We make cabinets and cabling hardware for small offices and homes, and our installers now lay shielded 10-gigabit cable there.
We need a 12-port shielded Category 6A patch panel for the 10-inch rack.

1. Volume is 20,000 a year. The complete panel should cost us 20 euros or less to make.
2. It takes one rack unit (44.45 mm) and is 254 mm wide over the ears. Four M6 screws on 236.5 x 31.75 mm hold it. The posts leave 222 mm clear between them.
3. It reaches no more than 125 mm behind its face, not counting cables and earth lead, and weighs 800 g at most.
4. The outlets are RJ45 to IEC 60603-7 for shielded cords, good for 750 matings. A latched cord holds a 50 N pull.
5. At 500 MHz, near-end crosstalk loss is at least 34 dB and return loss at least 14 dB. Each wire carries 0.5 A at 57 V for powered devices.
6. Twelve four-pair cables arrive from the rear, with solid wires of 0.50 to 0.60 mm, and measure 6.5 to 7.5 mm over the folded-back screen. Installers use their ordinary punch-down tool, which pushes with up to 150 N.
7. A 50 N pull on any cable must not reach its wire joints.
8. Every cable screen and all metalwork connect to the rack's M6 earth point, through less than 0.1 ohm.
9. The wire joints are covered in use and can be reached with a screwdriver.
10. It works in dry cabinets at 0 to 40 °C. Plastics meet UL 94 V-0. Visible metal is light grey.
11. Our shop and regular suppliers cover machining, die casting, extrusion, laser cutting, presswork, welding, moulding, plating, painting, circuit boards, soldering, cable assembly and standard fasteners.

# The design

## Twelve ports between the posts

The 222 mm opening allows 18.5 mm a port. A shielded jack 16.1 mm wide on a 16.35 mm pitch makes a row 196 mm wide, which leaves room for side walls.

Three loads matter:
- the tool's 150 N, downward on a wire terminal
- 50 N forward on a latched cord
- 50 N rearward on a cable

| Choice | Taken | Alternative, and why it loses |
|---|---|---|
| Outlets | own jacks, soldered to one board | twelve bought modules: at even 2 euros each they cost 24, above the whole budget |
| Rows | one row of twelve | two rows of six: the upper row's terminals cover the lower row's |
| Board | flat, wired from above | upright, wired from behind: the cables arrive where the tool must go |
| Terminal blocks | two four-way blocks a port, neighbours staggered by 17.8 mm | all 24 in one row: 17.8 mm shorter, but each port's terminals face the next port's, 8.2 mm away |
| Sheet | 1.5, 1.2 and 0.8 mm | 1.5 mm throughout: about 900 g |

The depth limit allows the stagger. Jacks end at 19.5 mm, blocks at 55, the cover at 72 and the tie fingers at 109.3.

## A quiet contact that still springs

Pair 3-6 straddles pair 4-5 in the plug and couples to it. Contacts 1-2, 4-5 and 7-8 therefore cross just behind the plug's blades, and small printed capacitors on the board, not drawn here, are to cancel more of the coupling. That calls for three contact shapes: one crosses over, one under, and one runs straight.

Their tails stand in three rows. In a single row at 1.02 mm, the 0.75 mm holes would leave 0.27 mm of board between them. The nearest holes now have 0.75 mm of board between them.

Each contact is a 0.45 mm phosphor bronze cantilever. At a nominal 1.2 N, the longest has at most 11.1 mm from leg to knee: 6 x 1.2 x 11.1 / (0.7 x 0.45²) = 564 MPa, against a 680 MPa yield. A longer beam is softer, so its knee stands 0.2 mm higher.

## Eight wires in 16 mm

Terminals on a 3.81 mm pitch need 30.5 mm for eight, so the blocks run front to rear. A slotted blade 4.5 mm wide, set square to the wire, would run into the next one. At 45 degrees the blades pass each other. The slant also lets a 0.91 mm slit act as a 0.22 mm gap: (0.91 - 0.6) x cos 45°.

## 150 N on a thin board

Between screw columns 49 mm apart, the 1.6 mm board would sag 150 x 49³ / (48 x 20,000 x 18.3) = 1.0 mm and strain the solder joints. A moulded support puts a rib on each side of every block. The span falls to 16.35 mm. Even if only the 17.2 mm of board under one block carries the push, it sags by about 0.1 mm. The load goes on into the tray floor.

The tray's side walls drop to 15 mm beside the blocks. The wire slots' floors are at 18.6 mm, so tool and wire ends pass.

## Screens, earth and cable pull

Six leaf springs each press two cable screens onto the tray's bare zinc shelf. Their screws go hard down, so tightening cannot crush a cable. The spring rate is about 5.5 N/mm, and cables of 6.5 to 7.5 mm lift the saddle by 1.7 to 2.7 mm. That gives about 5 to 7 N a cable if the two are alike. A 6.5 mm cable beside one of 7.5 mm twists the leaf, 19.5 mm long and on average 6.9 mm wide, by 1 / 16.35 rad. That takes 73,000 x 6.9 x 0.5³ / (3 x 19.5) / 16.35 = 66 N mm, which shifts 66 / 16.35 = 4 N from the thin cable to the thick one. Of its 5.5 x 2.2 / 2 = 6 N, the thin one keeps about 2 N. Clean metal pressed that hard touches through a few milliohms.

Jack shields are soldered to the board, which is earthed through its screws and standoffs. A lead joins the tray to the rack.

The cover earths through three tongues under the plate's upper lip and a dimple on each tray wall. At their drawn height they only just touch, and one slightly low would miss. The dies are therefore to set them 0.3 mm proud, which isn't in the model yet, so that the cover's thin sheet springs against them. A tongue bends by 250 x 12.1² / (1.5 x 210,000 x 0.8) = 0.15 mm before it yields. Where the roof doesn't give the rest, the tongue sets to fit and still presses.

Each cable is tied to a T-finger. With the pull 4.35 mm above the middle of the sheet, the 5 mm neck sees 50 x 4.35 / 1.2 + 50 / 6 = 190 MPa. Such strip usually yields near 250 MPa.

## Pieces and processes

At 20,000 a year, progressive dies and moulds replace cutting and folding by hand. Need 11 is met: every process below is on the brief's list.

| Piece | Material | Process and what it asks |
|---|---|---|
| Front plate | galvanised steel, 1.5 mm | progressive die, weld studs, powder coat; earth spots masked, reliefs at the lips |
| Tray | galvanised steel, 1.2 mm | progressive die; threads from clinched parts; uncoated |
| Cover | galvanised steel, 0.8 mm | progressive die, powder coat; earth spots masked |
| Board support | ABS V0 | moulded, 0.5° draft |
| Circuit board | FR4, 1.6 mm, four layers | etched, drilled, routed |
| Housing, insert | PA6 V0 | moulded without side cores |
| Terminal block | PC V0 | moulded without side cores |
| Jack shield | phosphor bronze, 0.2 mm | progressive die, nickel; bend radius 2 t |
| Jack contacts | phosphor bronze, 0.45 mm | progressive die, gold where the plug rubs; radius 3 t |
| Wire blades | phosphor bronze, 0.6 mm | progressive die, tin; slit wider than the strip is thick |
| Screen clamp | 301 spring steel, 0.5 mm | progressive die; radius 4 t |

Bought parts are M3 screws, nuts, washers, standoffs, clinch and weld studs, the M4 earth stud with its washer and nut, and lugs with V0 sleeves, crimped to a 1.5 mm² lead.

## Order of assembly

1. Press the long contacts into each insert, then the middle and short ones above them.
2. Slide the insert into its housing, push the shield on from the front and fold its rear flap shut.
3. Press four blades into each block. Solder jacks and blocks to the board.
4. Fit the clinched parts to tray and plate, and weld on the plate's upper studs. Slide the tray onto the plate's studs and fit the bottom nuts.
5. Lay in the support. Lower the board behind the window, slide it forward and screw it down. Fit the upper nuts.
6. Fit clamps and earth lead, and test every port.
7. Slide the cover on from the rear and fit its two screws.

## Check against the brief

| Need | Verdict |
|---|---|
| 1 Cost | Not costed; pieces and assembly must be priced. Own jacks, an uncoated tray, pressed and moulded parts and gold on the jack contacts only all serve it. |
| 2 Rack | Met: 44 mm high of 44.45, 254 mm wide, slots on 236.5 x 31.75 mm, body 211.6 mm of 222. |
| 3 Depth, mass | Met: 109.3 mm of 125. About 710 g of 800: plate 160, tray 240, cover 145, the rest about 165. |
| 4 Plug | Opening 11.9 x 6.8 mm, to be checked with the IEC 60603-7 gauges. Matings and the 50 N latch pull to be tested. |
| 5 Signal, power | Crosstalk missed until the printed capacitors are sized. Return loss to be tested. A contact loses 0.5² x 0.013 ohm = 3 mW; the board's tracks and the insulation at 57 V are to be tested. |
| 6 Cables, tool | Cable size met: the saddle takes 6 to 8 mm. Wires of 0.50 to 0.60 mm meet a 0.22 mm gap. The board and tray under the tool's 150 N and the blades' grip on the wire are to be tested. |
| 7 Cable pull | Finger strength met for a rearward pull, at 190 MPa of about 250. Missed for a downward pull over the tip, at no less than 50 x 9.1 / 1.2 = 379 MPa: the neck must be wider. The tie's grip on the jacket is to be tested. |
| 8 Earth | The resistance is to be tested, also with a 6.5 mm cable beside one of 7.5 mm under one clamp. |
| 9 Access | Access met: two screws free the cover. Covering is open at the 10 mm cable slot. |
| 10 Surroundings | Colour missed unless the buyer accepts it: the jacks' faces and the rear shelf stay bare metal. V0 mouldings and lug sleeves, zinc and grey coating serve the rest. |

Weak spots still open:
- The tallest plug, pushed hard down, may bring a contact to its yield. Work out the stress there; if it yields, the beam must be longer or thinner.
- The cable slot under the cover's rear wall stays open. Ask the buyer whether the joints still count as covered.
- To rewire a port, the panel is unscrewed and drawn forward on its cables' slack, which the buyer must confirm is left.

Still to be done:
- Crosstalk depends on the printed capacitors, whose sizes are not set yet. The first boards must be measured and trimmed.
- Ask the buyer whether the jacks' nickel faces and the zinc shelf may stay bare, since both pieces earth the screens through bare metal.

The release waits for both, and for the other open points above.

design.py (build123d, millimetres) builds the pieces and their assembly, and ends with product, the parts list, where each made piece names the folder of its shop programs. Its other words: bodies: what moves as one, the first standing still; joins: how the copies of a body hold; joints: a tree, each at 0 in the pose drawn; after: joints that move first; flexible: thin and springy; stops: copies that meet at the end of a range; cables: drawn only; order: each copy with the way it comes from, and how far; show: about six seconds of the product at work; stands: false if it is held, hung or bolted down; mounted: what a wall, door or bench holds; set: formed after fitting; comes_out: pulls right out; carries: the load of its use; yearly: how many are made in a year; spec: the ratings, loads, sizes and flows of such a product; tools: tool points with their payload.

FILE: design.py
"""Shielded Cat6A patch panel: 12 ports, 1U, for a 10-inch rack."""
from math import cos, radians, tan

from build123d import *


PORTS, PORT_PITCH = 12, 16.35
PORT_X = [(i - (PORTS - 1) / 2) * PORT_PITCH for i in range(PORTS)]
M3, M3_CLEAR, M4 = 3, 3.4, 4
DRAFT, CORE_R = 0.5, 0.25  # on mouldings

# Front plate
PLATE_W, PLATE_H, PLATE_T, PLATE_BEND, PLATE_CORNER = 254, 44, 1.5, 1.2, 3
RACK_X, RACK_Z, SLOT_L, SLOT_W = 236.5, 31.75, 11, 7  # 10-inch rack, 1U, M6 screws
WINDOW_W, WINDOW_H, WINDOW_Z = 196.6, 13.8, 18.7
LIP_W, TOP_LIP, LIP_CORNER, RELIEF_W, RELIEF_H = 211.6, 8, 4, 1.6, 2.9
BOTTOM_LIP, STUD_L, STUD_XY = 20, 6, [(x, 14) for x in (-90, 0, 90)]
TAB_X, WELD_STUD_Z, WELD_STUD_L = 95, 34.5, 8  # at the tray's front tabs

# Cover
COVER_W, COVER_D, COVER_TOP, COVER_T, COVER_FRONT = 210, 72, 40, 0.8, 2
COVER_SIDE_Z, COVER_REAR_Z = 7, 22  # lower edges; cables leave under the rear wall
COVER_CORNER, COVER_HOLE, COVER_SCREW_Z = 2, 3.8, 25.5
TONGUE_X, TONGUE_W, TONGUE_SLOT = (-55, 0, 55), 6, 1.2
ROOF_Z, TONGUE_Z = COVER_TOP - COVER_T / 2, PLATE_H - PLATE_T - COVER_T / 2 + 0.09  # the crest's bend rounds it off to touch the lip
TONGUE_LINE = [(17.3, ROOF_Z), (16.5, ROOF_Z), (5.2, TONGUE_Z), (2.9, TONGUE_Z - 1.8)]

# Tray
TRAY_T, TRAY_D = 1.2, 109.3
DIMPLE_D, DIMPLE_H, DIMPLE_Y, DIMPLE_Z = 2, 0.8, 35, 10
TRAY_W, TRAY_FRONT = COVER_W - 2 * (COVER_T + DIMPLE_H), PLATE_T + 2 * TRAY_T
FLOOR_D, WALL_TOP, WALL_FOOT = 55, COVER_TOP - COVER_T, 5
BAY_Y, BAY_Z, BAY_CORNER = (16, 59), 15, 3  # the walls are low where the punch-down tool works
STEP_Y, SHELF_TOP, SHELF_W, SHELF_D, SHELF_CORNER = 59, 12, 200, 99, 4
TAB_Y, TAB_L, TAB_CORNER, FRONT_TAB_H, REAR_TAB_H = COVER_D - COVER_T, 15.5, 2, 12.8, 10
REAR_TAB_TOP = COVER_SCREW_Z + REAR_TAB_H / 2  # a nut driver passes over it to the front tab
WALL_OUTLINE = [(TRAY_FRONT, WALL_TOP), (BAY_Y[0], WALL_TOP), (BAY_Y[0], BAY_Z), (BAY_Y[1], BAY_Z), (BAY_Y[1], REAR_TAB_TOP)]
WELD_STUD_HOLE, TAB_WASHER_T = 5.6, 1  # hole and washer clear the stud's flange and plain neck
NECK_W, TEE_W, TEE_L = 5, 11, 4
CLINCH_D, STANDOFF_L = 4.2, 8  # M3 clinch nuts and standoffs
CLAMP_XY = [(x + PORT_PITCH / 2, 93) for x in PORT_X[::2]]
EARTH_XY, EARTH_STUD_L = (CLAMP_XY[-1][0] - PORT_PITCH, 92), 8

# Screen clamp: a tapered leaf spring that ends in a saddle for two cables of 6 to 8
CLAMP_T, CLAMP_BEND, CLAMP_W, ARCH_R, ARCH_H, ARCH_RISE = 0.5, 2, 6, 3.75, 4.8, 70
LEAF_L, LEAF_NECK, LEAF_W, PAD_L = 27, 4, 11, 9
LEAF_HALF = [(LEAF_NECK / 2, CLAMP_W / 2 - LEAF_L), (LEAF_W / 2, -PAD_L / 2), (LEAF_W / 2, PAD_L / 2)]
ARCH_CENTRE = Vector(PORT_PITCH / 2, ARCH_H - ARCH_R)
ARCH_FOOT = ARCH_CENTRE + Vector(0, ARCH_R + CLAMP_T / 2).rotate(Axis.Z, ARCH_RISE)
CLAMP_KNEE = Vector(ARCH_FOOT.X - (ARCH_FOOT.Y - CLAMP_T / 2) / tan(radians(ARCH_RISE)), CLAMP_T / 2)

# Circuit board
BOARD_W, BOARD_FRONT, BOARD_REAR, BOARD_T = 202, 2, 55.5, 1.6
BOARD_Z = PLATE_T + STANDOFF_L
BOARD_TOP = BOARD_Z + BOARD_T
TAIL_L = 2.8
CONTACT_HOLE, BLADE_HOLE, PIN_HOLE, POST_HOLE, SCREW_HOLE = 0.75, 1.2, 1.5, 2.4, 3.2
BLOCK_X, BLOCK_ROWS = 7, (28.6, 46.4)  # two blocks a port, neighbours staggered against crosstalk
BLOCK_XY = [(x + side * BLOCK_X, BLOCK_ROWS[i % 2]) for i, x in enumerate(PORT_X) for side in (-1, 1)]
BOARD_SCREW_XY = [(PORT_X[i], 34) for i in (1, 7, 11)] + [(PORT_X[i], BLOCK_ROWS[1]) for i in (0, 4, 10)]

# Board support: a rib on each side of every block takes the punch-down tool's push
RIB_T, RIB_FRONT, RIB_X, SPINE_H, EYE_D, EYE_HOLE = 1.6, 21.5, PORT_X + [-99.6, 99.6], 4.5, 8, 4.8
SUPPORT_H, SPINE_Y = STANDOFF_L - TRAY_T, (RIB_FRONT + FLOOR_D) / 2

# Jack shield; the jack's pieces share one origin, on the board under the middle of the face
JACK_W, JACK_H, SHIELD_T, SHIELD_BEND = 16.1, 13, 0.2, 0.4
JACK_D = 19.5
JACK_Z = WINDOW_Z - JACK_H / 2 - BOARD_TOP
JACK_TOP = JACK_Z + JACK_H
MOUTH_Z, MOUTH = JACK_Z + 1.7, ((12.4, 7.7), (7.2, 9.4), (4.7, 12))  # width and height of each step
NOTCH_D, CHIN_W, CHIN_L, NICK_W, NICK_L = 0.8, 11.2, 1.3, 0.35, 0.7
FINGER_W, FINGER_X, FINGER_Z = 2.1, 6.05, JACK_Z + 5.5
FINGER_L, FINGER_LEAN, FINGER_TIP, TIP_FLARE = 3.9, 8, 1, 15
FINGER_ROOT = Vector(FINGER_X + SHIELD_T / 2, SHIELD_T / 2)
FINGER_CREST = FINGER_ROOT + Vector(0, FINGER_L).rotate(Axis.Z, FINGER_LEAN)
FINGER_LINE = [(FINGER_X + NICK_L, SHIELD_T / 2), FINGER_ROOT, FINGER_CREST, FINGER_CREST + Vector(0, FINGER_TIP).rotate(Axis.Z, -TIP_FLARE)]
SEAM, FLAP_Z, PIN_W, PIN_Y = 0.7, 0.6, 1.2, ((5, 12), (8, 14.8))  # pins staggered to miss the neighbour's
OPEN_FLAP_Y = JACK_D + JACK_TOP - FLAP_Z - 2.2 * SHIELD_T  # less the bend's deduction
SIDE_PIN_XY = [(side * (JACK_W - SHIELD_T) / 2, y) for side, row in zip((-1, 1), PIN_Y) for y in row]
FLAP_PIN_X = 6.6  # two pins lock the rear flap to the board
PIN_XY = SIDE_PIN_XY + [(side * FLAP_PIN_X, JACK_D - SHIELD_T / 2) for side in (-1, 1)]

# Jack housing: RJ45 socket to IEC 60603-7
PLUG_W, PLUG_H, LATCH_W, KEY_W, CATCH_Y, STOP_Y, NOSE_Y = 11.9, 6.8, 6.3, 4.06, 2.4, 8.7, 11
PLUG_Z, LATCH_H, KEY_H = JACK_Z + 2.2, 8.5, 9.8
WALL, TRENCH_W, BEAM_ROOM = 1.2, 9.4, 3.4
BACK_Y, RECESS_H = NOSE_Y + WALL, FINGER_W + 2 * NICK_W
CORE_X, CORE_Z, CORE_W, CORE_H = 6, 11.2, 1.2, 1.5
GROOVE_W, BARB_Y, BARB, PLAY = 12.6, 4.5, 0.45, 0.1

# Contact insert
BED_H, WING_Z, WING_H, WING_Y, ARM_W, HEAD_W = 1.8, 1, 1.2, 10, 1, 12.9
COMB_Y, COMB_L, COMB_SLOT, COMB_H = 3.6, 3.4, 0.56, PLUG_Z - PLAY  # it guides the contacts' toes
POST_D, POST_XY = 2.2, [(-5.2, 13.8), (5.2, 13.8)]
GRIP, TOOTH, TOOTH_L = 0.04, 0.1, 0.7  # contacts and blades sit tight and bite into the plastic

# Jack contacts: pairs 1-2, 4-5 and 7-8 cross right behind the plug's blades, against crosstalk
CONTACT_PITCH, CONTACT_W = 1.02, 0.45
CONTACT_T, CONTACT_BEND, BEAM_W, BEAM_SLOPE, TOE_SLOPE, TOE_Z = 0.45, 1.4, 0.7, 9, 38, 2.8
KNEE_Y, KNEE_Z, KNEE_STEP, LEG_Y, LEG_STEP = 6.8, 4.75, 0.2, 16.8, 1.1  # the longer a beam, the higher its knee
JOGGLE, JOGGLE_Y, CROSS_Y, WIDE_Y = 0.7, (8.9, 10.3), (9.9, 11.7), 12.6
SHORT, MIDDLE, LONG = 1, 0, -1  # a short contact crosses over to +x, a long one under to -x
KINDS = [LONG, SHORT, MIDDLE, LONG, SHORT, MIDDLE, LONG, SHORT]  # contacts 1 to 8
CONTACT_X = [(3.5 - i) * CONTACT_PITCH for i in range(8)]
TAIL_XY = [(x + kind * CONTACT_PITCH, LEG_Y - kind * LEG_STEP) for x, kind in zip(CONTACT_X, KINDS)]
SHOULDER_W = 1.2  # a forked punch presses on the leg's shoulders
LEG_HALF = [(CONTACT_W / 4, -TAIL_L), (CONTACT_W / 2, CONTACT_W - TAIL_L), (CONTACT_W / 2, 0), (SHOULDER_W / 2 + TOOTH, TOOTH_L),
            (SHOULDER_W / 2, TOOTH_L), (SHOULDER_W / 2, BED_H), (BEAM_W / 2, BED_H)]

# Four-way terminal block and its blades, LSA type, for wire of 0.40 to 0.64
BLOCK_W, BLOCK_L, BLOCK_H, BLOCK_FLOOR = 6, 17.2, 13, 1.5
WAY_Y = [(i - 1.5) * 3.81 for i in range(4)]
WAY_W, WAY_Z, WAY_FLARE, POCKET_W = 1, 7.5, 0.8, 1.2
WAY_ROOM, JAW_T = 1.6, 0.8  # only two thin jaws pinch the insulation
BLADE_T, BLADE_W, BLADE_H, BLADE_ANGLE, SHANK_W, TAIL_W = 0.6, 4.5, 10.8, 45, 2, 0.8
WIRE_GAP, SLIT_Z, VEE_W, VEE_H = 0.22, 2.6, 2.4, 1.4  # the gap that the wire meets between the slanted slit's two edges
SLIT_W = BLADE_T * tan(radians(BLADE_ANGLE)) + WIRE_GAP / cos(radians(BLADE_ANGLE))
BLADE_HALF = [(TAIL_W / 4, -TAIL_L), (TAIL_W / 2, TAIL_W / 2 - TAIL_L), (TAIL_W / 2, 0), (SHANK_W / 2 - TOOTH, 0),
              (SHANK_W / 2 + TOOTH, TOOTH_L), (SHANK_W / 2, TOOTH_L), (SHANK_W / 2, BLOCK_FLOOR),
              (BLADE_W / 2, BLOCK_FLOOR), (BLADE_W / 2, BLADE_H)]
VEE_HALF = [(VEE_W / 2, BLADE_H), (SLIT_W / 2, BLADE_H - VEE_H)]

# Earth lead
LUG_T, BARREL_D, SLEEVE_D, SLEEVE_L, WASHER_T, LEAD_D = 0.5, 2.8, 3.4, 10, 0.5, 2.6
RACK_RING = (10, 6.4)  # outside and hole, for an M6 rack screw
TRAY_RING = (8, 4.3)  # for M4
SLEEVE_AT = Plane((6, 0, BARREL_D / 2), x_dir=(0, 1, 0), z_dir=(1, 0, 0))
FREE_LUG = Pos(-110, 118, 1.4) * Rot(Y=-16)
FIXED_LUG = Pos(*EARTH_XY, SHELF_TOP + WASHER_T) * Rot(Z=90)

BASE = (Align.CENTER, Align.MIN)
START = (Align.CENTER, Align.MIN, Align.MIN)
UP = (Align.CENTER, Align.CENTER, Align.MIN)
DOWN = (Align.CENTER, Align.CENTER, Align.MAX)


def rearward(y):
    """An upright plane at depth y that faces the rear."""
    return Plane((0, y, 0), x_dir=(-1, 0, 0), z_dir=(0, 1, 0))


def at_tabs(y, z):
    """The two places at depth y and height z on the tray's tabs, facing the rear."""
    return [Pos(side * TAB_X, y, z) * Rot(X=-90) for side in (-1, 1)]


def bent(points, thickness, radius=None):
    """Section of a sheet along its middle line; the inside radius is one thickness unless given."""
    with BuildSketch() as section:
        with BuildLine():
            FilletPolyline(*points, radius=(radius or thickness) + thickness / 2)
        trace(line_width=thickness)
    return section.sketch.clean()


def make_front_plate():
    half = PLATE_T / 2
    channel = bent([(TOP_LIP, PLATE_H - half), (half, PLATE_H - half), (half, half), (BOTTOM_LIP, half)], PLATE_T, PLATE_BEND)
    with BuildPart() as plate:
        with BuildSketch(Plane.YZ):
            add(channel)
        extrude(amount=LIP_W / 2, both=True)
        fillet(plate.edges().filter_by(Axis.Z).filter_by_position(Axis.Y, TOP_LIP, BOTTOM_LIP), LIP_CORNER)
        with BuildSketch(rearward(0)):
            with Locations((0, PLATE_H / 2)):
                RectangleRounded(PLATE_W, PLATE_H, PLATE_CORNER)
                Rectangle(LIP_W, PLATE_H, mode=Mode.SUBTRACT)
                with GridLocations(RACK_X, RACK_Z, 2, 2):
                    SlotOverall(SLOT_L, SLOT_W, mode=Mode.SUBTRACT)
                with GridLocations(LIP_W + RELIEF_W, PLATE_H, 2, 2):
                    SlotOverall(2 * RELIEF_H, RELIEF_W, rotation=90, mode=Mode.SUBTRACT)
        extrude(amount=PLATE_T)
        with Locations((0, 0, WINDOW_Z)):
            Box(WINDOW_W, 2 * PLATE_T, WINDOW_H, mode=Mode.SUBTRACT)
        with Locations(*STUD_XY):
            Hole(M3 / 2, PLATE_T)
    return plate.part


def make_cover():
    half = COVER_T / 2
    x, roof_end, slot_y = COVER_W / 2 - half, COVER_D - 2 * COVER_T, TONGUE_LINE[0][0]
    channel = bent([(-x, COVER_SIDE_Z), (-x, ROOF_Z), (x, ROOF_Z), (x, COVER_SIDE_Z)], COVER_T)
    rear_wall = bent([(roof_end - COVER_T, ROOF_Z), (COVER_D - half, ROOF_Z), (COVER_D - half, COVER_REAR_Z)], COVER_T)
    tongue = bent(TONGUE_LINE, COVER_T)
    with BuildPart() as cover:
        with BuildSketch(rearward(COVER_FRONT)):
            add(channel)
        extrude(amount=COVER_D - COVER_FRONT)
        fillet(cover.edges().filter_by(Axis.X).group_by(Axis.Z)[0], COVER_CORNER)
        with Locations((0, roof_end, COVER_TOP - COVER_CORNER)):
            Box(COVER_W, COVER_CORNER, COVER_CORNER, align=START, mode=Mode.SUBTRACT)
        with BuildSketch(Plane.YZ):
            add(rear_wall)
        extrude(amount=TRAY_W / 2, both=True)
        with Locations((0, COVER_D, COVER_TOP)), GridLocations(COVER_W, 0, 2, 1):  # corner reliefs
            Box(2 * COVER_CORNER, 2 * COVER_CORNER, 2 * COVER_CORNER, mode=Mode.SUBTRACT)
        with BuildSketch(Plane.XY.offset(COVER_TOP)), Locations(*[(tongue_x, 0) for tongue_x in TONGUE_X]):
            Rectangle(TONGUE_W, slot_y, align=BASE)
            with GridLocations(TONGUE_W + TONGUE_SLOT, 0, 2, 1):
                SlotCenterToCenter(2 * slot_y, TONGUE_SLOT, rotation=90)
        extrude(amount=-COVER_T, mode=Mode.SUBTRACT)
        with BuildSketch(*[Plane.YZ.offset(tongue_x) for tongue_x in TONGUE_X]):
            add(tongue)
        extrude(amount=TONGUE_W / 2, both=True)
        with Locations(*at_tabs(COVER_D, COVER_SCREW_Z)):
            Hole(COVER_HOLE / 2, COVER_T)
    return cover.part


def make_tray():
    half = TRAY_T / 2
    x, z, shelf, tab_end, wall_end = TRAY_W / 2 - half, PLATE_T + half, SHELF_TOP - half, TRAY_W / 2 - TAB_L, TAB_Y - 2 * TRAY_T
    channel = bent([(-x, WALL_FOOT), (-x, z), (x, z), (x, WALL_FOOT)], TRAY_T)
    step = bent([(FLOOR_D, z), (STEP_Y + half, z), (STEP_Y + half, shelf), (TAB_Y, shelf)], TRAY_T)
    front_tab = bent([(tab_end, z), (x, z), (x, BAY_Y[0] - BAY_CORNER)], TRAY_T)
    rear_tab = bent([(tab_end, TAB_Y - half), (x, TAB_Y - half), (x, BAY_Y[1] + BAY_CORNER)], TRAY_T)
    with BuildPart() as tray:
        with BuildSketch(Plane.YZ.offset(x)) as wall:
            Polygon((TRAY_FRONT, WALL_FOOT), *WALL_OUTLINE, (wall_end, REAR_TAB_TOP), (wall_end, WALL_FOOT), align=None)
            fillet(wall.vertices().filter_by_position(Axis.X, *BAY_Y), BAY_CORNER)
        extrude(amount=half, both=True)
        for tab, top, height in ((front_tab, WALL_TOP, FRONT_TAB_H), (rear_tab, REAR_TAB_TOP, REAR_TAB_H)):
            with BuildSketch(Plane.XY.offset(top)):  # the wall turns in, for the plate's stud and the cover's screw
                add(tab)
            extrude(amount=-height)
        fillet(tray.edges().filter_by(Axis.Y).group_by(Axis.X)[0], TAB_CORNER)
        for level, mode in ((x + half, Mode.ADD), (x - half, Mode.SUBTRACT)):
            with Locations(Pos(level, DIMPLE_Y, DIMPLE_Z) * Rot(Y=90)):
                Cone(DIMPLE_D / 2 + DIMPLE_H, DIMPLE_D / 2, DIMPLE_H, align=UP, mode=mode)
        mirror(about=Plane.YZ)
        with BuildSketch(rearward(TRAY_FRONT)):
            add(channel)
        extrude(amount=FLOOR_D - TRAY_FRONT)
        with BuildSketch(Plane.YZ):
            add(step)
        extrude(amount=SHELF_W / 2, both=True)
        with BuildSketch(Plane.XY.offset(SHELF_TOP)) as comb:  # the shelf ends in a T-finger for each cable's tie
            with Locations((0, TAB_Y)):
                Rectangle(SHELF_W, SHELF_D - TAB_Y, align=BASE)
            fillet(comb.vertices().group_by(Axis.Y)[-1], SHELF_CORNER)
            with Locations((0, SHELF_D)), GridLocations(PORT_PITCH, 0, PORTS, 1):
                Rectangle(NECK_W, TRAY_D - SHELF_D, align=BASE)
            with Locations((0, TRAY_D - TEE_L)), GridLocations(PORT_PITCH, 0, PORTS, 1):
                Rectangle(TEE_W, TEE_L, align=BASE)
            ends = comb.vertices().filter_by_position(Axis.Y, SHELF_D, TRAY_D)
            fillet([v for v in ends if abs(v.X) < SHELF_W / 2 - SHELF_CORNER - PLAY], TRAY_T)
        extrude(amount=-TRAY_T)
        for places, d in ((at_tabs(PLATE_T + TRAY_T, WELD_STUD_Z), WELD_STUD_HOLE), (at_tabs(TAB_Y, COVER_SCREW_Z), CLINCH_D)):
            with Locations(*places):
                Hole(d / 2, TRAY_T)
        with Locations(*BOARD_SCREW_XY, *CLAMP_XY):
            Hole(CLINCH_D / 2)
        with Locations(EARTH_XY):
            Hole(M4 / 2)
        with BuildSketch():  # slots slide onto the studs in the bottom lip
            for stud_x, stud_y in STUD_XY:
                SlotCenterPoint((stud_x, 0), (stud_x, stud_y), M3_CLEAR)
        extrude(amount=PLATE_T + TRAY_T, mode=Mode.SUBTRACT)
    return tray.part


def make_clamp():
    """Screwed hard down on the shelf; cables of 6 to 8 lift the saddle by 1.2 to 3.2, and it presses each with 3 to 9 N."""
    riser = bent([(0, CLAMP_T / 2), CLAMP_KNEE, ARCH_FOOT], CLAMP_T, CLAMP_BEND)
    with BuildPart() as clamp:
        with BuildSketch(Plane.XZ.offset(LEAF_L)):
            with BuildLine():
                CenterArc(ARCH_CENTRE, ARCH_R + CLAMP_T / 2, 90 - ARCH_RISE, 2 * ARCH_RISE)
            trace(line_width=CLAMP_T)
            add(riser)
        extrude(amount=CLAMP_W / 2, both=True)
        with BuildSketch():
            Polygon((0, CLAMP_W / 2 - LEAF_L), *LEAF_HALF, (0, PAD_L / 2), align=None)
        extrude(amount=CLAMP_T)
        mirror(about=Plane.YZ)
        Hole(M3_CLEAR / 2)
    return clamp.part


def make_support():
    """Its spine stays under the solder tails; its eyes sit over the standoffs."""
    with BuildPart() as support:
        with BuildSketch(), Locations((0, SPINE_Y)):
            Rectangle(2 * max(RIB_X), RIB_T)
        extrude(amount=SPINE_H, taper=DRAFT)
        with BuildSketch(), Locations(*[(x, SPINE_Y) for x in RIB_X]):
            RectangleRounded(RIB_T, FLOOR_D - RIB_FRONT, RIB_T / 4)
        extrude(amount=SUPPORT_H, taper=DRAFT)
        with Locations(*BOARD_SCREW_XY):
            slope = SUPPORT_H * tan(radians(DRAFT))
            Cone(EYE_D / 2, EYE_D / 2 - slope, SUPPORT_H, align=UP)
            Cone(EYE_HOLE / 2, EYE_HOLE / 2 + slope, SUPPORT_H, align=UP, mode=Mode.SUBTRACT)
    return support.part


def make_board():
    holes = [([(px + x, y) for px in PORT_X for x, y in spots], d)
             for spots, d in ((TAIL_XY, CONTACT_HOLE), (PIN_XY, PIN_HOLE), (POST_XY, POST_HOLE))]
    holes += [([(x, y + way) for x, y in BLOCK_XY for way in WAY_Y], BLADE_HOLE), (BOARD_SCREW_XY, SCREW_HOLE)]
    with BuildPart() as board:
        with BuildSketch():
            with Locations((0, BOARD_FRONT)):
                Rectangle(BOARD_W, BOARD_REAR - BOARD_FRONT, align=BASE)
            for spots, d in holes:
                with Locations(*spots):
                    Circle(d / 2, mode=Mode.SUBTRACT)
        extrude(amount=BOARD_T)
    return board.part

def make_shield(shut=True):
    """The rear flap lies level with the roof until the housing is in."""
    half = SHIELD_T / 2
    x, top, chin_z = JACK_W / 2 - half, JACK_TOP - half, JACK_Z + half
    flap = [(JACK_D - half, top), (JACK_D - half, FLAP_Z)] if shut else [(OPEN_FLAP_Y, top)]
    on_flap = rearward(JACK_D - half) if shut else Plane((0, OPEN_FLAP_Y + FLAP_Z, top))
    sides = bent([(-x, JACK_D - SHIELD_T), (-x, half), (x, half), (x, JACK_D - SHIELD_T)], SHIELD_T, SHIELD_BEND)
    roof = bent([(half, MOUTH_Z), (half, top), *flap], SHIELD_T, SHIELD_BEND)
    chin = bent([(half, MOUTH_Z), (half, chin_z), (CHIN_L, chin_z)], SHIELD_T, SHIELD_BEND)
    finger = bent(FINGER_LINE, SHIELD_T, SHIELD_BEND)
    with BuildPart() as shield:
        with BuildSketch(Plane.XY.offset(JACK_Z)):
            add(sides)
        extrude(amount=JACK_H - SEAM)
        with BuildSketch(Plane.YZ):
            add(roof)
        extrude(amount=JACK_W / 2 - SEAM, both=True)
        with BuildSketch(rearward(0)):  # stepped mouth, and nicks beside fingers and chin
            with Locations((0, MOUTH_Z)):
                for size in MOUTH:
                    Rectangle(*size, align=BASE)
            with Locations((0, FINGER_Z)):
                Rectangle(2 * (FINGER_X + NICK_L), RECESS_H)
            with Locations((0, JACK_Z)):
                Rectangle(CHIN_W + 2 * NICK_W, NICK_L, align=BASE)
        extrude(amount=NOTCH_D, mode=Mode.SUBTRACT)
        with BuildSketch(Plane.YZ):
            add(chin)
        extrude(amount=CHIN_W / 2, both=True)
        with BuildSketch(Plane.XY.offset(FINGER_Z)):
            add(finger)
            mirror(about=Plane.YZ)
        extrude(amount=FINGER_W / 2, both=True)
        for pin_x, pin_y in SIDE_PIN_XY:  # each side stands on the board and has two earth pins
            with BuildSketch(Plane.YZ.offset(pin_x)):
                with Locations((CATCH_Y, 0)):
                    Rectangle(JACK_D - SHIELD_T - CATCH_Y, JACK_Z, align=Align.MIN)
                with Locations((pin_y, 0)):
                    SlotOverall(2 * TAIL_L, PIN_W, rotation=90)
            extrude(amount=half, both=True)
        with BuildSketch(on_flap), GridLocations(2 * FLAP_PIN_X, 0, 2, 1):
            SlotOverall(2 * TAIL_L, PIN_W, rotation=90)
        extrude(amount=half, both=True)
    return shield.part


def core(plane, width, height, length):
    """A core with draft: its tip stands on the plane, and it widens along the normal."""
    with BuildPart() as pin:
        with BuildSketch(plane):
            RectangleRounded(width, height, CORE_R, align=BASE)
        extrude(amount=length)
        draft(pin.faces().filter_by(GeomType.PLANE).filter_by(plane, reverse=True), plane, -DRAFT)
    return pin.part


def front_core(x, y, z, width, height):
    return core(Plane((x, y, z), x_dir=(1, 0, 0), z_dir=(0, -1, 0)), width, height, y)


def rear_core(x, y, z, width, height):
    return core(rearward(y).shift_origin((x, y, z)), width, height, JACK_D - y)


def plug_room():
    """What is hollow in the housing from the front."""
    with BuildPart() as room:
        add(front_core(0, STOP_Y, PLUG_Z, PLUG_W, PLUG_H))
        add(front_core(0, NOSE_Y, PLUG_Z + BEAM_ROOM, LATCH_W, LATCH_H - BEAM_ROOM))
        add(front_core(0, FINGER_L + FINGER_TIP + 1, FINGER_Z - RECESS_H / 2, 2 * (FINGER_X + NICK_L), RECESS_H))
        with Locations((0, 0, PLUG_Z)):
            Box(KEY_W, CATCH_Y, KEY_H, align=START)
        for side in (-1, 1):  # windows whose rear faces catch the insert's barbs
            add(front_core(side * GROOVE_W / 2, BARB_Y, WING_Z - 2 * PLAY, 2 * (BARB + 2 * PLAY), WING_H + 4 * PLAY))
    return room.part


def insert_room():
    """What is hollow from the rear: the contacts' trench and the insert's grooves."""
    with BuildPart() as room:
        add(rear_core(0, CATCH_Y, -1, TRENCH_W, PLUG_Z + BEAM_ROOM + 1))
        add(rear_core(0, CATCH_Y, WING_Z - PLAY, GROOVE_W, WING_H + 2 * PLAY))
    return room.part


def make_housing():
    width, top = JACK_W - 2 * SHIELD_T, JACK_TOP - SHIELD_T
    with BuildPart() as housing:
        with Locations((0, SHIELD_T, JACK_Z + SHIELD_T)):
            Box(width, CATCH_Y - SHIELD_T, JACK_H - 2 * SHIELD_T, align=START)
        chamfer(housing.faces().sort_by(Axis.Y)[0].edges(), SHIELD_BEND)
        with BuildSketch(rearward(CATCH_Y)):
            Rectangle(width, top, align=BASE)
        extrude(amount=JACK_D - SHIELD_T - CATCH_Y, taper=DRAFT)
        chamfer(housing.edges().group_by(Axis.Y)[-1].sort_by(Axis.Z)[-1], SHIELD_T)  # under the flap's bend
        add(plug_room(), mode=Mode.SUBTRACT)
        add(insert_room(), mode=Mode.SUBTRACT)
        add(rear_core(0, CATCH_Y, PLUG_Z + LATCH_H, LATCH_W, JACK_H - LATCH_H), mode=Mode.SUBTRACT)  # leaves the latch's two catches
        add(rear_core(0, BACK_Y, -1, width - 2 * WALL, top + 2), mode=Mode.SUBTRACT)  # open back
        for side in (-1, 1):  # keeps the walls even
            add(rear_core(side * CORE_X, CATCH_Y, CORE_Z, CORE_W, CORE_H), mode=Mode.SUBTRACT)
            add(rear_core(side * CORE_X, STOP_Y + WALL, PLUG_Z + 1, CORE_W, PLUG_H + 1), mode=Mode.SUBTRACT)
    return housing.part


def make_insert():
    nose, rear, x = CATCH_Y + 0.2, JACK_D - 2 * SHIELD_T, GROOVE_W / 2 - PLAY
    with BuildPart() as insert:
        with Locations((0, nose)):
            Box(TRENCH_W - 2 * PLAY, BACK_Y - nose, BED_H, align=START)
            Box(TRENCH_W - 2 * PLAY, COMB_Y + COMB_L - nose, COMB_H, align=START)
        with Locations((0, BACK_Y)):
            Box(HEAD_W, rear - BACK_Y, BED_H, align=START)
        with BuildSketch(Plane.XY.offset(WING_Z)):  # wings with barbed spring arms
            Polygon((0, WING_Y), (x - ARM_W, WING_Y), (x - ARM_W, nose), (x - 0.1, nose), (x + BARB, BARB_Y - 0.4),
                    (x + BARB, BARB_Y - PLAY), (x, BARB_Y - PLAY), (x, BACK_Y), (0, BACK_Y), align=None)
            mirror(about=Plane.YZ)
        extrude(amount=WING_H)
        with Locations(*POST_XY):
            Cylinder(POST_D / 2, TAIL_L, align=DOWN)
        chamfer(insert.edges().group_by(Axis.Z)[0], 0.4)
        with Locations(*[(slot_x, COMB_Y) for slot_x in CONTACT_X]):
            Box(COMB_SLOT, COMB_L, COMB_H, align=START, mode=Mode.SUBTRACT)
        with Locations(*TAIL_XY):  # a tight socket for each contact's leg
            Box(SHOULDER_W - GRIP, CONTACT_T, BED_H, align=UP, mode=Mode.SUBTRACT)
    return insert.part


def contact_line(kind):
    """A contact's middle line seen from the side: up its leg, forward along the beam, and down the toe."""
    leg_y, knee = LEG_Y - kind * LEG_STEP, Vector(KNEE_Y, KNEE_Z - kind * KNEE_STEP)
    beam = [(leg_y, kind * JOGGLE)] + ([(JOGGLE_Y[1], kind * JOGGLE), (JOGGLE_Y[0], 0)] if kind else [])
    tip = Vector(KNEE_Y - (knee.Y - TOE_Z) / tan(radians(TOE_SLOPE)), TOE_Z)
    return [Vector(leg_y, BED_H), *[Vector(y, knee.Y + (y - KNEE_Y) * tan(radians(BEAM_SLOPE)) + lift) for y, lift in beam], knee, tip]


def contact_edge(kind, side):
    """A contact's edge seen from above, from the toe to the leg."""
    half, shift = side * CONTACT_W / 2, kind * CONTACT_PITCH
    wide = shift + side * BEAM_W / 2
    return [(half, 0), (half, CROSS_Y[0]), (shift + half, CROSS_Y[1]), (wide, WIDE_Y), (wide, JACK_D)]


def make_contact(kind):
    """Drawn free: the plug's blade meets it at 18 degrees and presses it down with 1.2 N (1 N at the least)."""
    line = contact_line(kind)
    spring = bent(line, CONTACT_T, CONTACT_BEND)
    with BuildPart() as contact:
        with BuildSketch(Plane.YZ):
            add(spring)
        extrude(amount=2 * CONTACT_PITCH, both=True)
        with BuildSketch():
            Polygon(*contact_edge(kind, 1), *reversed(contact_edge(kind, -1)), align=None)
        extrude(amount=JACK_H, mode=Mode.INTERSECT)
        with BuildSketch(rearward(line[0].X).shift_origin((kind * CONTACT_PITCH, line[0].X, 0))):
            Polygon(*LEG_HALF, *[(-x, z) for x, z in reversed(LEG_HALF)], align=None)
        extrude(amount=CONTACT_T / 2, both=True)
    return contact.part


def make_short_contact():
    return make_contact(SHORT)


def make_middle_contact():
    return make_contact(MIDDLE)


def make_long_contact():
    return make_contact(LONG)


def make_block():
    flare_z = BLOCK_H - 1.5 * WAY_FLARE
    way = [(WAY_W / 2, WAY_Z), (WAY_W / 2 + (flare_z - WAY_Z) * tan(radians(DRAFT)), flare_z), (WAY_W / 2 + WAY_FLARE, BLOCK_H)]
    seats = [Pos(0, y) * Rot(Z=BLADE_ANGLE) for y in WAY_Y]
    pocket = core(Plane((0, -POCKET_W / 2, BLOCK_FLOOR)), BLADE_W + 0.3, POCKET_W, BLOCK_H)
    room = core(Plane((0, -WAY_ROOM / 2, WAY_Z)), BLOCK_W - 2 * JAW_T, WAY_ROOM, BLOCK_H)
    with BuildPart() as block:
        with BuildSketch():
            Rectangle(BLOCK_W, BLOCK_L)
        extrude(amount=BLOCK_H, taper=DRAFT)
        with BuildSketch(Plane.YZ), Locations(*[(y, 0) for y in WAY_Y]):  # wire slots
            Polygon(*way, *[(-y, z) for y, z in reversed(way)], align=None)
        extrude(amount=BLOCK_W, both=True, mode=Mode.SUBTRACT)
        with Locations(*[(0, y) for y in WAY_Y]):
            add(room, mode=Mode.SUBTRACT)
        with Locations(*seats):  # a pocket that stops a blade's legs before they set, over a tight seat and a step for its teeth
            add(pocket, mode=Mode.SUBTRACT)
            Box(SHANK_W - GRIP, BLADE_T, BLOCK_FLOOR, align=UP, mode=Mode.SUBTRACT)
            Box(SHANK_W + 4 * TOOTH, BLADE_T, TOOTH_L + PLAY, align=UP, mode=Mode.SUBTRACT)
    return block.part


def make_blade():
    with BuildPart() as blade:
        with BuildSketch(Plane.XZ):
            Polygon((0, -TAIL_L), *BLADE_HALF, *VEE_HALF, (0, BLADE_H - VEE_H), align=None)
            mirror(about=Plane.YZ)
            with Locations((0, BLADE_H)):
                SlotOverall(2 * (BLADE_H - SLIT_Z), SLIT_W, rotation=90, mode=Mode.SUBTRACT)
        extrude(amount=BLADE_T / 2, both=True)
    return blade.part


def make_screw(length):
    """ISO 7045 pan head with a cross recess, M3."""
    with BuildPart() as screw:
        Cylinder(5.6 / 2, 2.4, align=UP)
        fillet(screw.edges().sort_by(Axis.Z)[-1], 1.2)
        Cylinder(M3 / 2, length, align=DOWN)
        with Locations((0, 0, 2.4)), PolarLocations(0, 2, angular_range=180):
            Box(M3, 0.6, 1.2, align=DOWN, mode=Mode.SUBTRACT)
    return screw.part


def make_stud(d, length, flange=0):
    """A flush clinch stud, or with a flange a weld stud to ISO 13918."""
    with BuildPart() as stud:
        Cylinder(d / 2, length, align=UP)
        chamfer(stud.edges().sort_by(Axis.Z)[-1], d / 10)
        if flange:
            Cylinder(flange / 2, 1, align=UP)
    return stud.part


def make_nut(d, flats, height, collar=0):
    """A hexagon nut to ISO 4032, or with a collar for its nylon ring to ISO 10511."""
    with BuildPart() as nut:
        with BuildSketch():
            RegularPolygon(flats / 2, 6, major_radius=False)
        extrude(amount=height)
        Cylinder(0.45 * flats, height + collar, align=UP)
        Hole(d / 2)
    return nut.part


def make_clinch_nut():
    with BuildPart() as nut:
        Cylinder(6.3 / 2, 1.5, align=UP)
        Cylinder(CLINCH_D / 2, 0.9, align=DOWN)
        Hole(M3 / 2)
    return nut.part


def make_ring(outside, hole, height):
    with BuildPart() as ring:
        Cylinder(outside / 2, height, align=UP)
        Hole(hole / 2)
    return ring.part


def make_lug(outside, hole):
    with BuildPart() as lug:
        with BuildSketch():
            Circle(outside / 2)
            Rectangle(SLEEVE_AT.origin.X, BARREL_D, align=(Align.MIN, Align.CENTER))
            Circle(hole / 2, mode=Mode.SUBTRACT)
        extrude(amount=LUG_T)
        with BuildSketch(SLEEVE_AT.offset(-0.6)):
            Circle(BARREL_D / 2)
            Circle(BARREL_D / 2 - LUG_T - 0.1, mode=Mode.SUBTRACT)
        extrude(amount=SLEEVE_L / 2)
    return lug.part


if __name__ == "__main__":
    housing, shield, insert, block, blade, clamp = make_housing(), make_shield(), make_insert(), make_block(), make_blade(), make_clamp()
    short_contact, middle_contact, long_contact = make_short_contact(), make_middle_contact(), make_long_contact()
    standoff, clinch_nut = make_ring(CLINCH_D, M3, STANDOFF_L), make_clinch_nut()
    stud, weld_stud = make_stud(M3, STUD_L), make_stud(M3, WELD_STUD_L, flange=4.5)
    nut, lock_nut, washer = make_nut(M3, 5.5, 2.4), make_nut(M3, 5.5, 2.4, collar=1.6), make_ring(9, 3.2, TAB_WASHER_T)
    board_screw, clamp_screw, cover_screw = make_screw(6), make_screw(8), make_screw(4)
    sleeve = SLEEVE_AT * make_ring(SLEEVE_D, BARREL_D, SLEEVE_L)
    jacks = [Pos(x, 0, BOARD_TOP) for x in PORT_X]
    ways = {kind: [at * Pos(x, 0) for at in jacks for x, its in zip(CONTACT_X, KINDS) if its == kind] for kind in KINDS}
    blocks = [Pos(*xy, BOARD_TOP) for xy in BLOCK_XY]
    assembly = Compound(children=[
        Location() * make_front_plate(),  # Front plate-1
        Location() * make_tray(),  # Tray-1
        Location() * make_cover(),  # Cover-1
        Pos(0, 0, PLATE_T + TRAY_T) * make_support(),  # Board support-1
        Pos(0, 0, BOARD_Z) * make_board(),  # Circuit board-1
        *[at * housing for at in jacks],  # Jack housing
        *[at * shield for at in jacks],  # Jack shield
        *[at * insert for at in jacks],  # Contact insert
        *[at * short_contact for at in ways[SHORT]],  # Short contact
        *[at * middle_contact for at in ways[MIDDLE]],  # Middle contact
        *[at * long_contact for at in ways[LONG]],  # Long contact
        *[at * block for at in blocks],  # Terminal block
        *[at * Pos(0, y) * Rot(Z=BLADE_ANGLE) * blade for at in blocks for y in WAY_Y],  # IDC contact
        *[Pos(*xy, SHELF_TOP) * clamp for xy in CLAMP_XY],  # Screen clamp
        *[Pos(*xy, SHELF_TOP + CLAMP_T) * clamp_screw for xy in CLAMP_XY],  # Clamp screw
        *[Pos(*xy, PLATE_T) * standoff for xy in BOARD_SCREW_XY],  # Standoff
        *[Pos(*xy, BOARD_TOP) * board_screw for xy in BOARD_SCREW_XY],  # Board screw
        *[Pos(*xy) * stud for xy in STUD_XY],  # Stud
        *[Pos(*xy, PLATE_T + TRAY_T) * nut for xy in STUD_XY],  # Nut
        *[at * weld_stud for at in at_tabs(PLATE_T, WELD_STUD_Z)],  # Weld stud
        *[at * washer for at in at_tabs(PLATE_T + TRAY_T, WELD_STUD_Z)],  # Tab washer
        *[at * lock_nut for at in at_tabs(PLATE_T + TRAY_T + TAB_WASHER_T, WELD_STUD_Z)],  # Tab nut
        *[Pos(*xy, SHELF_TOP - TRAY_T) * Rot(X=180) * clinch_nut for xy in CLAMP_XY],  # Clamp nut
        *[at * Rot(X=180) * clinch_nut for at in at_tabs(TAB_Y - TRAY_T, COVER_SCREW_Z)],  # Cover nut
        *[at * cover_screw for at in at_tabs(COVER_D, COVER_SCREW_Z)],  # Cover screw
        Pos(*EARTH_XY, SHELF_TOP - TRAY_T) * make_stud(M4, EARTH_STUD_L),  # Earth stud-1
        Pos(*EARTH_XY, SHELF_TOP) * make_ring(*TRAY_RING, WASHER_T),  # Toothed washer-1
        FIXED_LUG * make_lug(*TRAY_RING),  # Tray lug-1
        FIXED_LUG * sleeve,  # Tray lug sleeve-1
        FIXED_LUG * Pos(0, 0, LUG_T) * make_nut(M4, 7, 3.2, collar=1.8),  # Earth nut-1
        FREE_LUG * make_lug(*RACK_RING),  # Rack lug-1
        FREE_LUG * sleeve,  # Rack lug sleeve-1
    ])


def copies(name, count, group=0):
    return [f"{name}-{group * count + i + 1}" for i in range(count)]


def lower_contacts(port):
    return copies("Long contact", KINDS.count(LONG), port)


def upper_contacts(port):
    return copies("Middle contact", KINDS.count(MIDDLE), port) + copies("Short contact", KINDS.count(SHORT), port)


def contacts(port):
    return lower_contacts(port) + upper_contacts(port)


def put(names, way, travel):
    return {"put": names, "from": way, "travel": travel}


def in_sleeve(place, sense):
    """The earth lead's way through a lug's sleeve: outward from the crimp (1), or inward (-1)."""
    barrel = Plane(place * SLEEVE_AT.location)
    depths = (SLEEVE_L / 3, SLEEVE_L + 2)[::sense]
    return [["frame", list(barrel.offset(depth).origin), list(barrel.z_dir * sense)] for depth in depths]


ABOVE, BELOW, FRONT, REAR = [0, 0, 1], [0, 0, -1], [0, -1, 0], [0, 1, 0]
UNSCREWED = 7 * 360
CLINCHED_BELOW = copies("Standoff", len(BOARD_SCREW_XY)) + copies("Clamp nut", len(CLAMP_XY)) + ["Earth stud-1"]
TRAY_LUG, RACK_LUG = "crimp ring terminal M4, 1.5 mm2, black V0 sleeve", "crimp ring terminal M6, 1.5 mm2, black V0 sleeve"

product = {
    "name": "10-inch 12-port shielded Cat6A patch panel",
    "yearly": 20000,
    "pieces": {
        "Front plate": {"folder": "front_plate", "material": "galvanised steel DX51D", "finish": "#cdd2cd paint"},
        "Cover": {"folder": "cover", "material": "galvanised steel DX51D", "finish": "#cdd2cd paint"},
        "Tray": {"folder": "tray", "material": "galvanised steel DX51D", "finish": "zinc steel"},
        "Board support": {"folder": "board_support", "material": "ABS V0", "finish": "black plastic"},
        "Circuit board": {"folder": "board", "material": "FR4", "finish": "green plastic"},
        "Jack housing": {"folder": "jack_housing", "material": "PA6 V0", "finish": "black plastic"},
        # only the shield's two fingers spring
        "Jack shield": {"folder": "jack_shield", "material": "phosphor bronze", "finish": "nickel", "flexible": True, "set": True},
        "Contact insert": {"folder": "contact_insert", "material": "PA6 V0", "finish": "black plastic"},
        # the contacts are CuSn8 in spring temper, yield 680 MPa or more; their gold is drawn as one finish
        "Short contact": {"folder": "short_contact", "material": "phosphor bronze", "finish": "gold", "flexible": True},
        "Middle contact": {"folder": "middle_contact", "material": "phosphor bronze", "finish": "gold", "flexible": True},
        "Long contact": {"folder": "long_contact", "material": "phosphor bronze", "finish": "gold", "flexible": True},
        "Terminal block": {"folder": "terminal_block", "material": "PC V0", "finish": "white plastic"},
        "IDC contact": {"folder": "idc_contact", "material": "phosphor bronze", "finish": "tin"},
        "Screen clamp": {"folder": "screen_clamp", "material": "stainless spring steel 301", "finish": "stainless steel", "flexible": True},
        "Clamp screw": {"bought": "ISO7045 M3x8"},
        "Standoff": {"bought": "STANDOFF M3x8"},
        "Board screw": {"bought": "ISO7045 M3x6"},
        "Cover screw": {"bought": "ISO7045 M3x4"},
        "Clamp nut": {"bought": "CLINCH M3"},
        "Cover nut": {"bought": "CLINCH M3"},
        "Stud": {"bought": "STUD M3x6"},
        "Nut": {"bought": "ISO4032 M3"},
        "Weld stud": {"bought": "weld stud M3 x 8, ISO 13918 PT, steel 4.8, copper plated", "material": "mild steel S235",
                      "finish": "copper plated steel", "grams": 0.45,
                      "threads": [{"male": True, "d": M3, "pitch": 0.5, "from": [0, 0, 1.5], "to": [0, 0, WELD_STUD_L]}]},

        "Tab washer": {"bought": "heavy washer DIN 7349 M3, 9 x 1, zinc steel", "material": "mild steel", "finish": "zinc steel", "grams": 0.44},
        "Tab nut": {"bought": "ISO10511 M3"},
        "Earth stud": {"bought": "STUD M4x8"},
        "Earth nut": {"bought": "ISO10511 M4"},
        "Toothed washer": {"bought": "toothed lock washer DIN 6798 A, M4", "material": "spring steel", "finish": "zinc steel", "grams": 0.15},
        "Tray lug": {"bought": TRAY_LUG, "material": "copper, tinned", "finish": "tin", "grams": 0.35},
        "Tray lug sleeve": {"bought": TRAY_LUG, "material": "pvc", "finish": "black plastic", "grams": 0.06},
        "Rack lug": {"bought": RACK_LUG, "material": "copper, tinned", "finish": "tin", "grams": 0.4},
        "Rack lug sleeve": {"bought": RACK_LUG, "material": "pvc", "finish": "black plastic", "grams": 0.06},
    },
    "bodies": {"frame": [], "cover": ["Cover-1"], "left screw": ["Cover screw-1"], "right screw": ["Cover screw-2"]},
    "joins": [
        *[[name, "Front plate-1", "press"] for name in copies("Stud", len(STUD_XY))],
        *[[name, "Front plate-1", "weld"] for name in copies("Weld stud", 2)],
        *[[name, "Tray-1", "press"] for name in CLINCHED_BELOW + copies("Cover nut", 2)],
        *[[name, f"Contact insert-{i + 1}", "press"] for i in range(PORTS) for name in contacts(i)],
        *[[f"Contact insert-{i + 1}", f"Jack housing-{i + 1}", "snap"] for i in range(PORTS)],
        *[[f"Jack shield-{i + 1}", f"Jack housing-{i + 1}", "crimp"] for i in range(PORTS)],  # folded shut round it
        *[[name, f"Terminal block-{i + 1}", "press"] for i in range(2 * PORTS) for name in copies("IDC contact", 4, i)],
        *[[name, "Circuit board-1", "solder"] for i in range(PORTS)
          for name in contacts(i) + copies("IDC contact", 8, i) + copies("Jack shield", 1, i)],
    ],
    "joints": [  # the screws are taken right away before the cover slides
        {"name": "cover", "type": "slide", "on": "frame", "moves": "cover", "at": [0, COVER_D, COVER_TOP], "axis": REAR,
         "range": [0, 80], "comes_out": True, "after": {"left screw": UNSCREWED, "right screw": UNSCREWED}},
        *[{"name": name, "type": "screw", "on": "frame", "moves": name, "at": [side * TAB_X, COVER_D, COVER_SCREW_Z],
           "axis": REAR, "pitch": 0.5, "range": [0, UNSCREWED], "comes_out": True}
          for name, side in (("left screw", -1), ("right screw", 1))],
    ],
    "stops": [{"joint": "cover", "at": 0, "between": ["Cover-1", "Tray-1"]}],
    "cables": [{"d": LEAD_D, "finish": "#9bb52a plastic", "through": [
        *in_sleeve(FIXED_LUG, 1), ["frame", [44, 128, 8], [-1, 0, -0.2]], ["frame", [0, 126, 2], [-1, 0, 0]],
        ["frame", [-70, 119, 9], [-1, 0, 0]], *in_sleeve(FREE_LUG, -1)]}],
    "order": [
        *[{"group": f"jack {i + 1}", "steps": [
            {"group": f"insert {i + 1}", "steps": [{"put": [f"Contact insert-{i + 1}"]},
                                                   put(lower_contacts(i), ABOVE, 10), put(upper_contacts(i), ABOVE, 10)]},
            {"put": [f"Jack housing-{i + 1}"]}, put([f"@insert {i + 1}"], REAR, 20), put([f"Jack shield-{i + 1}"], FRONT, 42)]}
          for i in range(PORTS)],
        *[{"group": f"block {i + 1}", "steps": [{"put": [f"Terminal block-{i + 1}"]}, put(copies("IDC contact", 4, i), ABOVE, 18)]}
          for i in range(2 * PORTS)],
        {"group": "board", "steps": [
            {"put": ["Circuit board-1"]},
            *[put([f"@jack {i + 1}"], ABOVE, 20) for i in range(PORTS)],
            put([f"@block {i + 1}" for i in range(2 * PORTS)], ABOVE, 20)]},
        {"group": "tray", "steps": [{"put": ["Tray-1"]}, put(CLINCHED_BELOW, BELOW, 20), put(copies("Cover nut", 2), FRONT, 5)]},
        {"put": ["Front plate-1"]},
        put(copies("Weld stud", 2), REAR, 25),
        put(copies("Stud", len(STUD_XY)), BELOW, 10),
        put(["@tray"], REAR, 25),
        put(copies("Nut", len(STUD_XY)), ABOVE, 45),
        put(["Board support-1"], ABOVE, 45),
        {"put": ["@board"], "path": [[0, 3.1, 0], [0, 0, 4.5], [0, 7.5, 0], [0, 0, 35]]},
        put(copies("Board screw", len(BOARD_SCREW_XY)), ABOVE, 42),
        put(copies("Tab washer", 2), REAR, 12),
        put(copies("Tab nut", 2), REAR, 12),
        put(copies("Screen clamp", len(CLAMP_XY)), ABOVE, 35),
        put(copies("Clamp screw", len(CLAMP_XY)), ABOVE, 42),
        put(["Toothed washer-1"], ABOVE, 35),
        put(["Tray lug-1", "Tray lug sleeve-1"], ABOVE, 35),
        put(["Earth nut-1"], ABOVE, 40),
        put(["Rack lug-1", "Rack lug sleeve-1"], REAR, 20),  # it comes crimped to the lead, and hangs on it
        put(["Cover-1"], REAR, 125),
        put(copies("Cover screw", 2), REAR, 55),
    ],
    "show": [
        {"move": {"left screw": UNSCREWED, "right screw": UNSCREWED}, "seconds": 1.2},
        {"move": {"cover": 80}, "seconds": 2},
        {"move": {"cover": 0}, "seconds": 1.6},
        {"move": {"left screw": 0, "right screw": 0}, "seconds": 1.2},
    ],
    "carries": [{"on": ["Tray-1"], "newtons": 50, "way": REAR}],  # a tied cable is pulled
    "stands": False,
    "mounted": ["Front plate-1"],  # by four M6 screws that belong to the rack
    "spec": {
        "mates": [["Jack housing-1", "RJ45 jack"], ["Front plate-1", "holes 236.5 x 31.75"]],
        "swap": {"pull": FRONT, "grip": "Front plate-1", "tools": True},
        "amps": {"Short contact-1": 0.5, "Middle contact-1": 0.5, "Long contact-1": 0.5, "IDC contact-1": 0.5},  # power over Ethernet
        "watts": 0,
        "loads": [{"on": "Jack housing-4", "newtons": 50, "way": FRONT},  # a latched patch cord is pulled
                  {"on": "Terminal block-24", "newtons": 150, "way": BELOW}],  # the punch-down tool, at the board's corner
        "size": [PLATE_W, None, PLATE_H],
    },
}
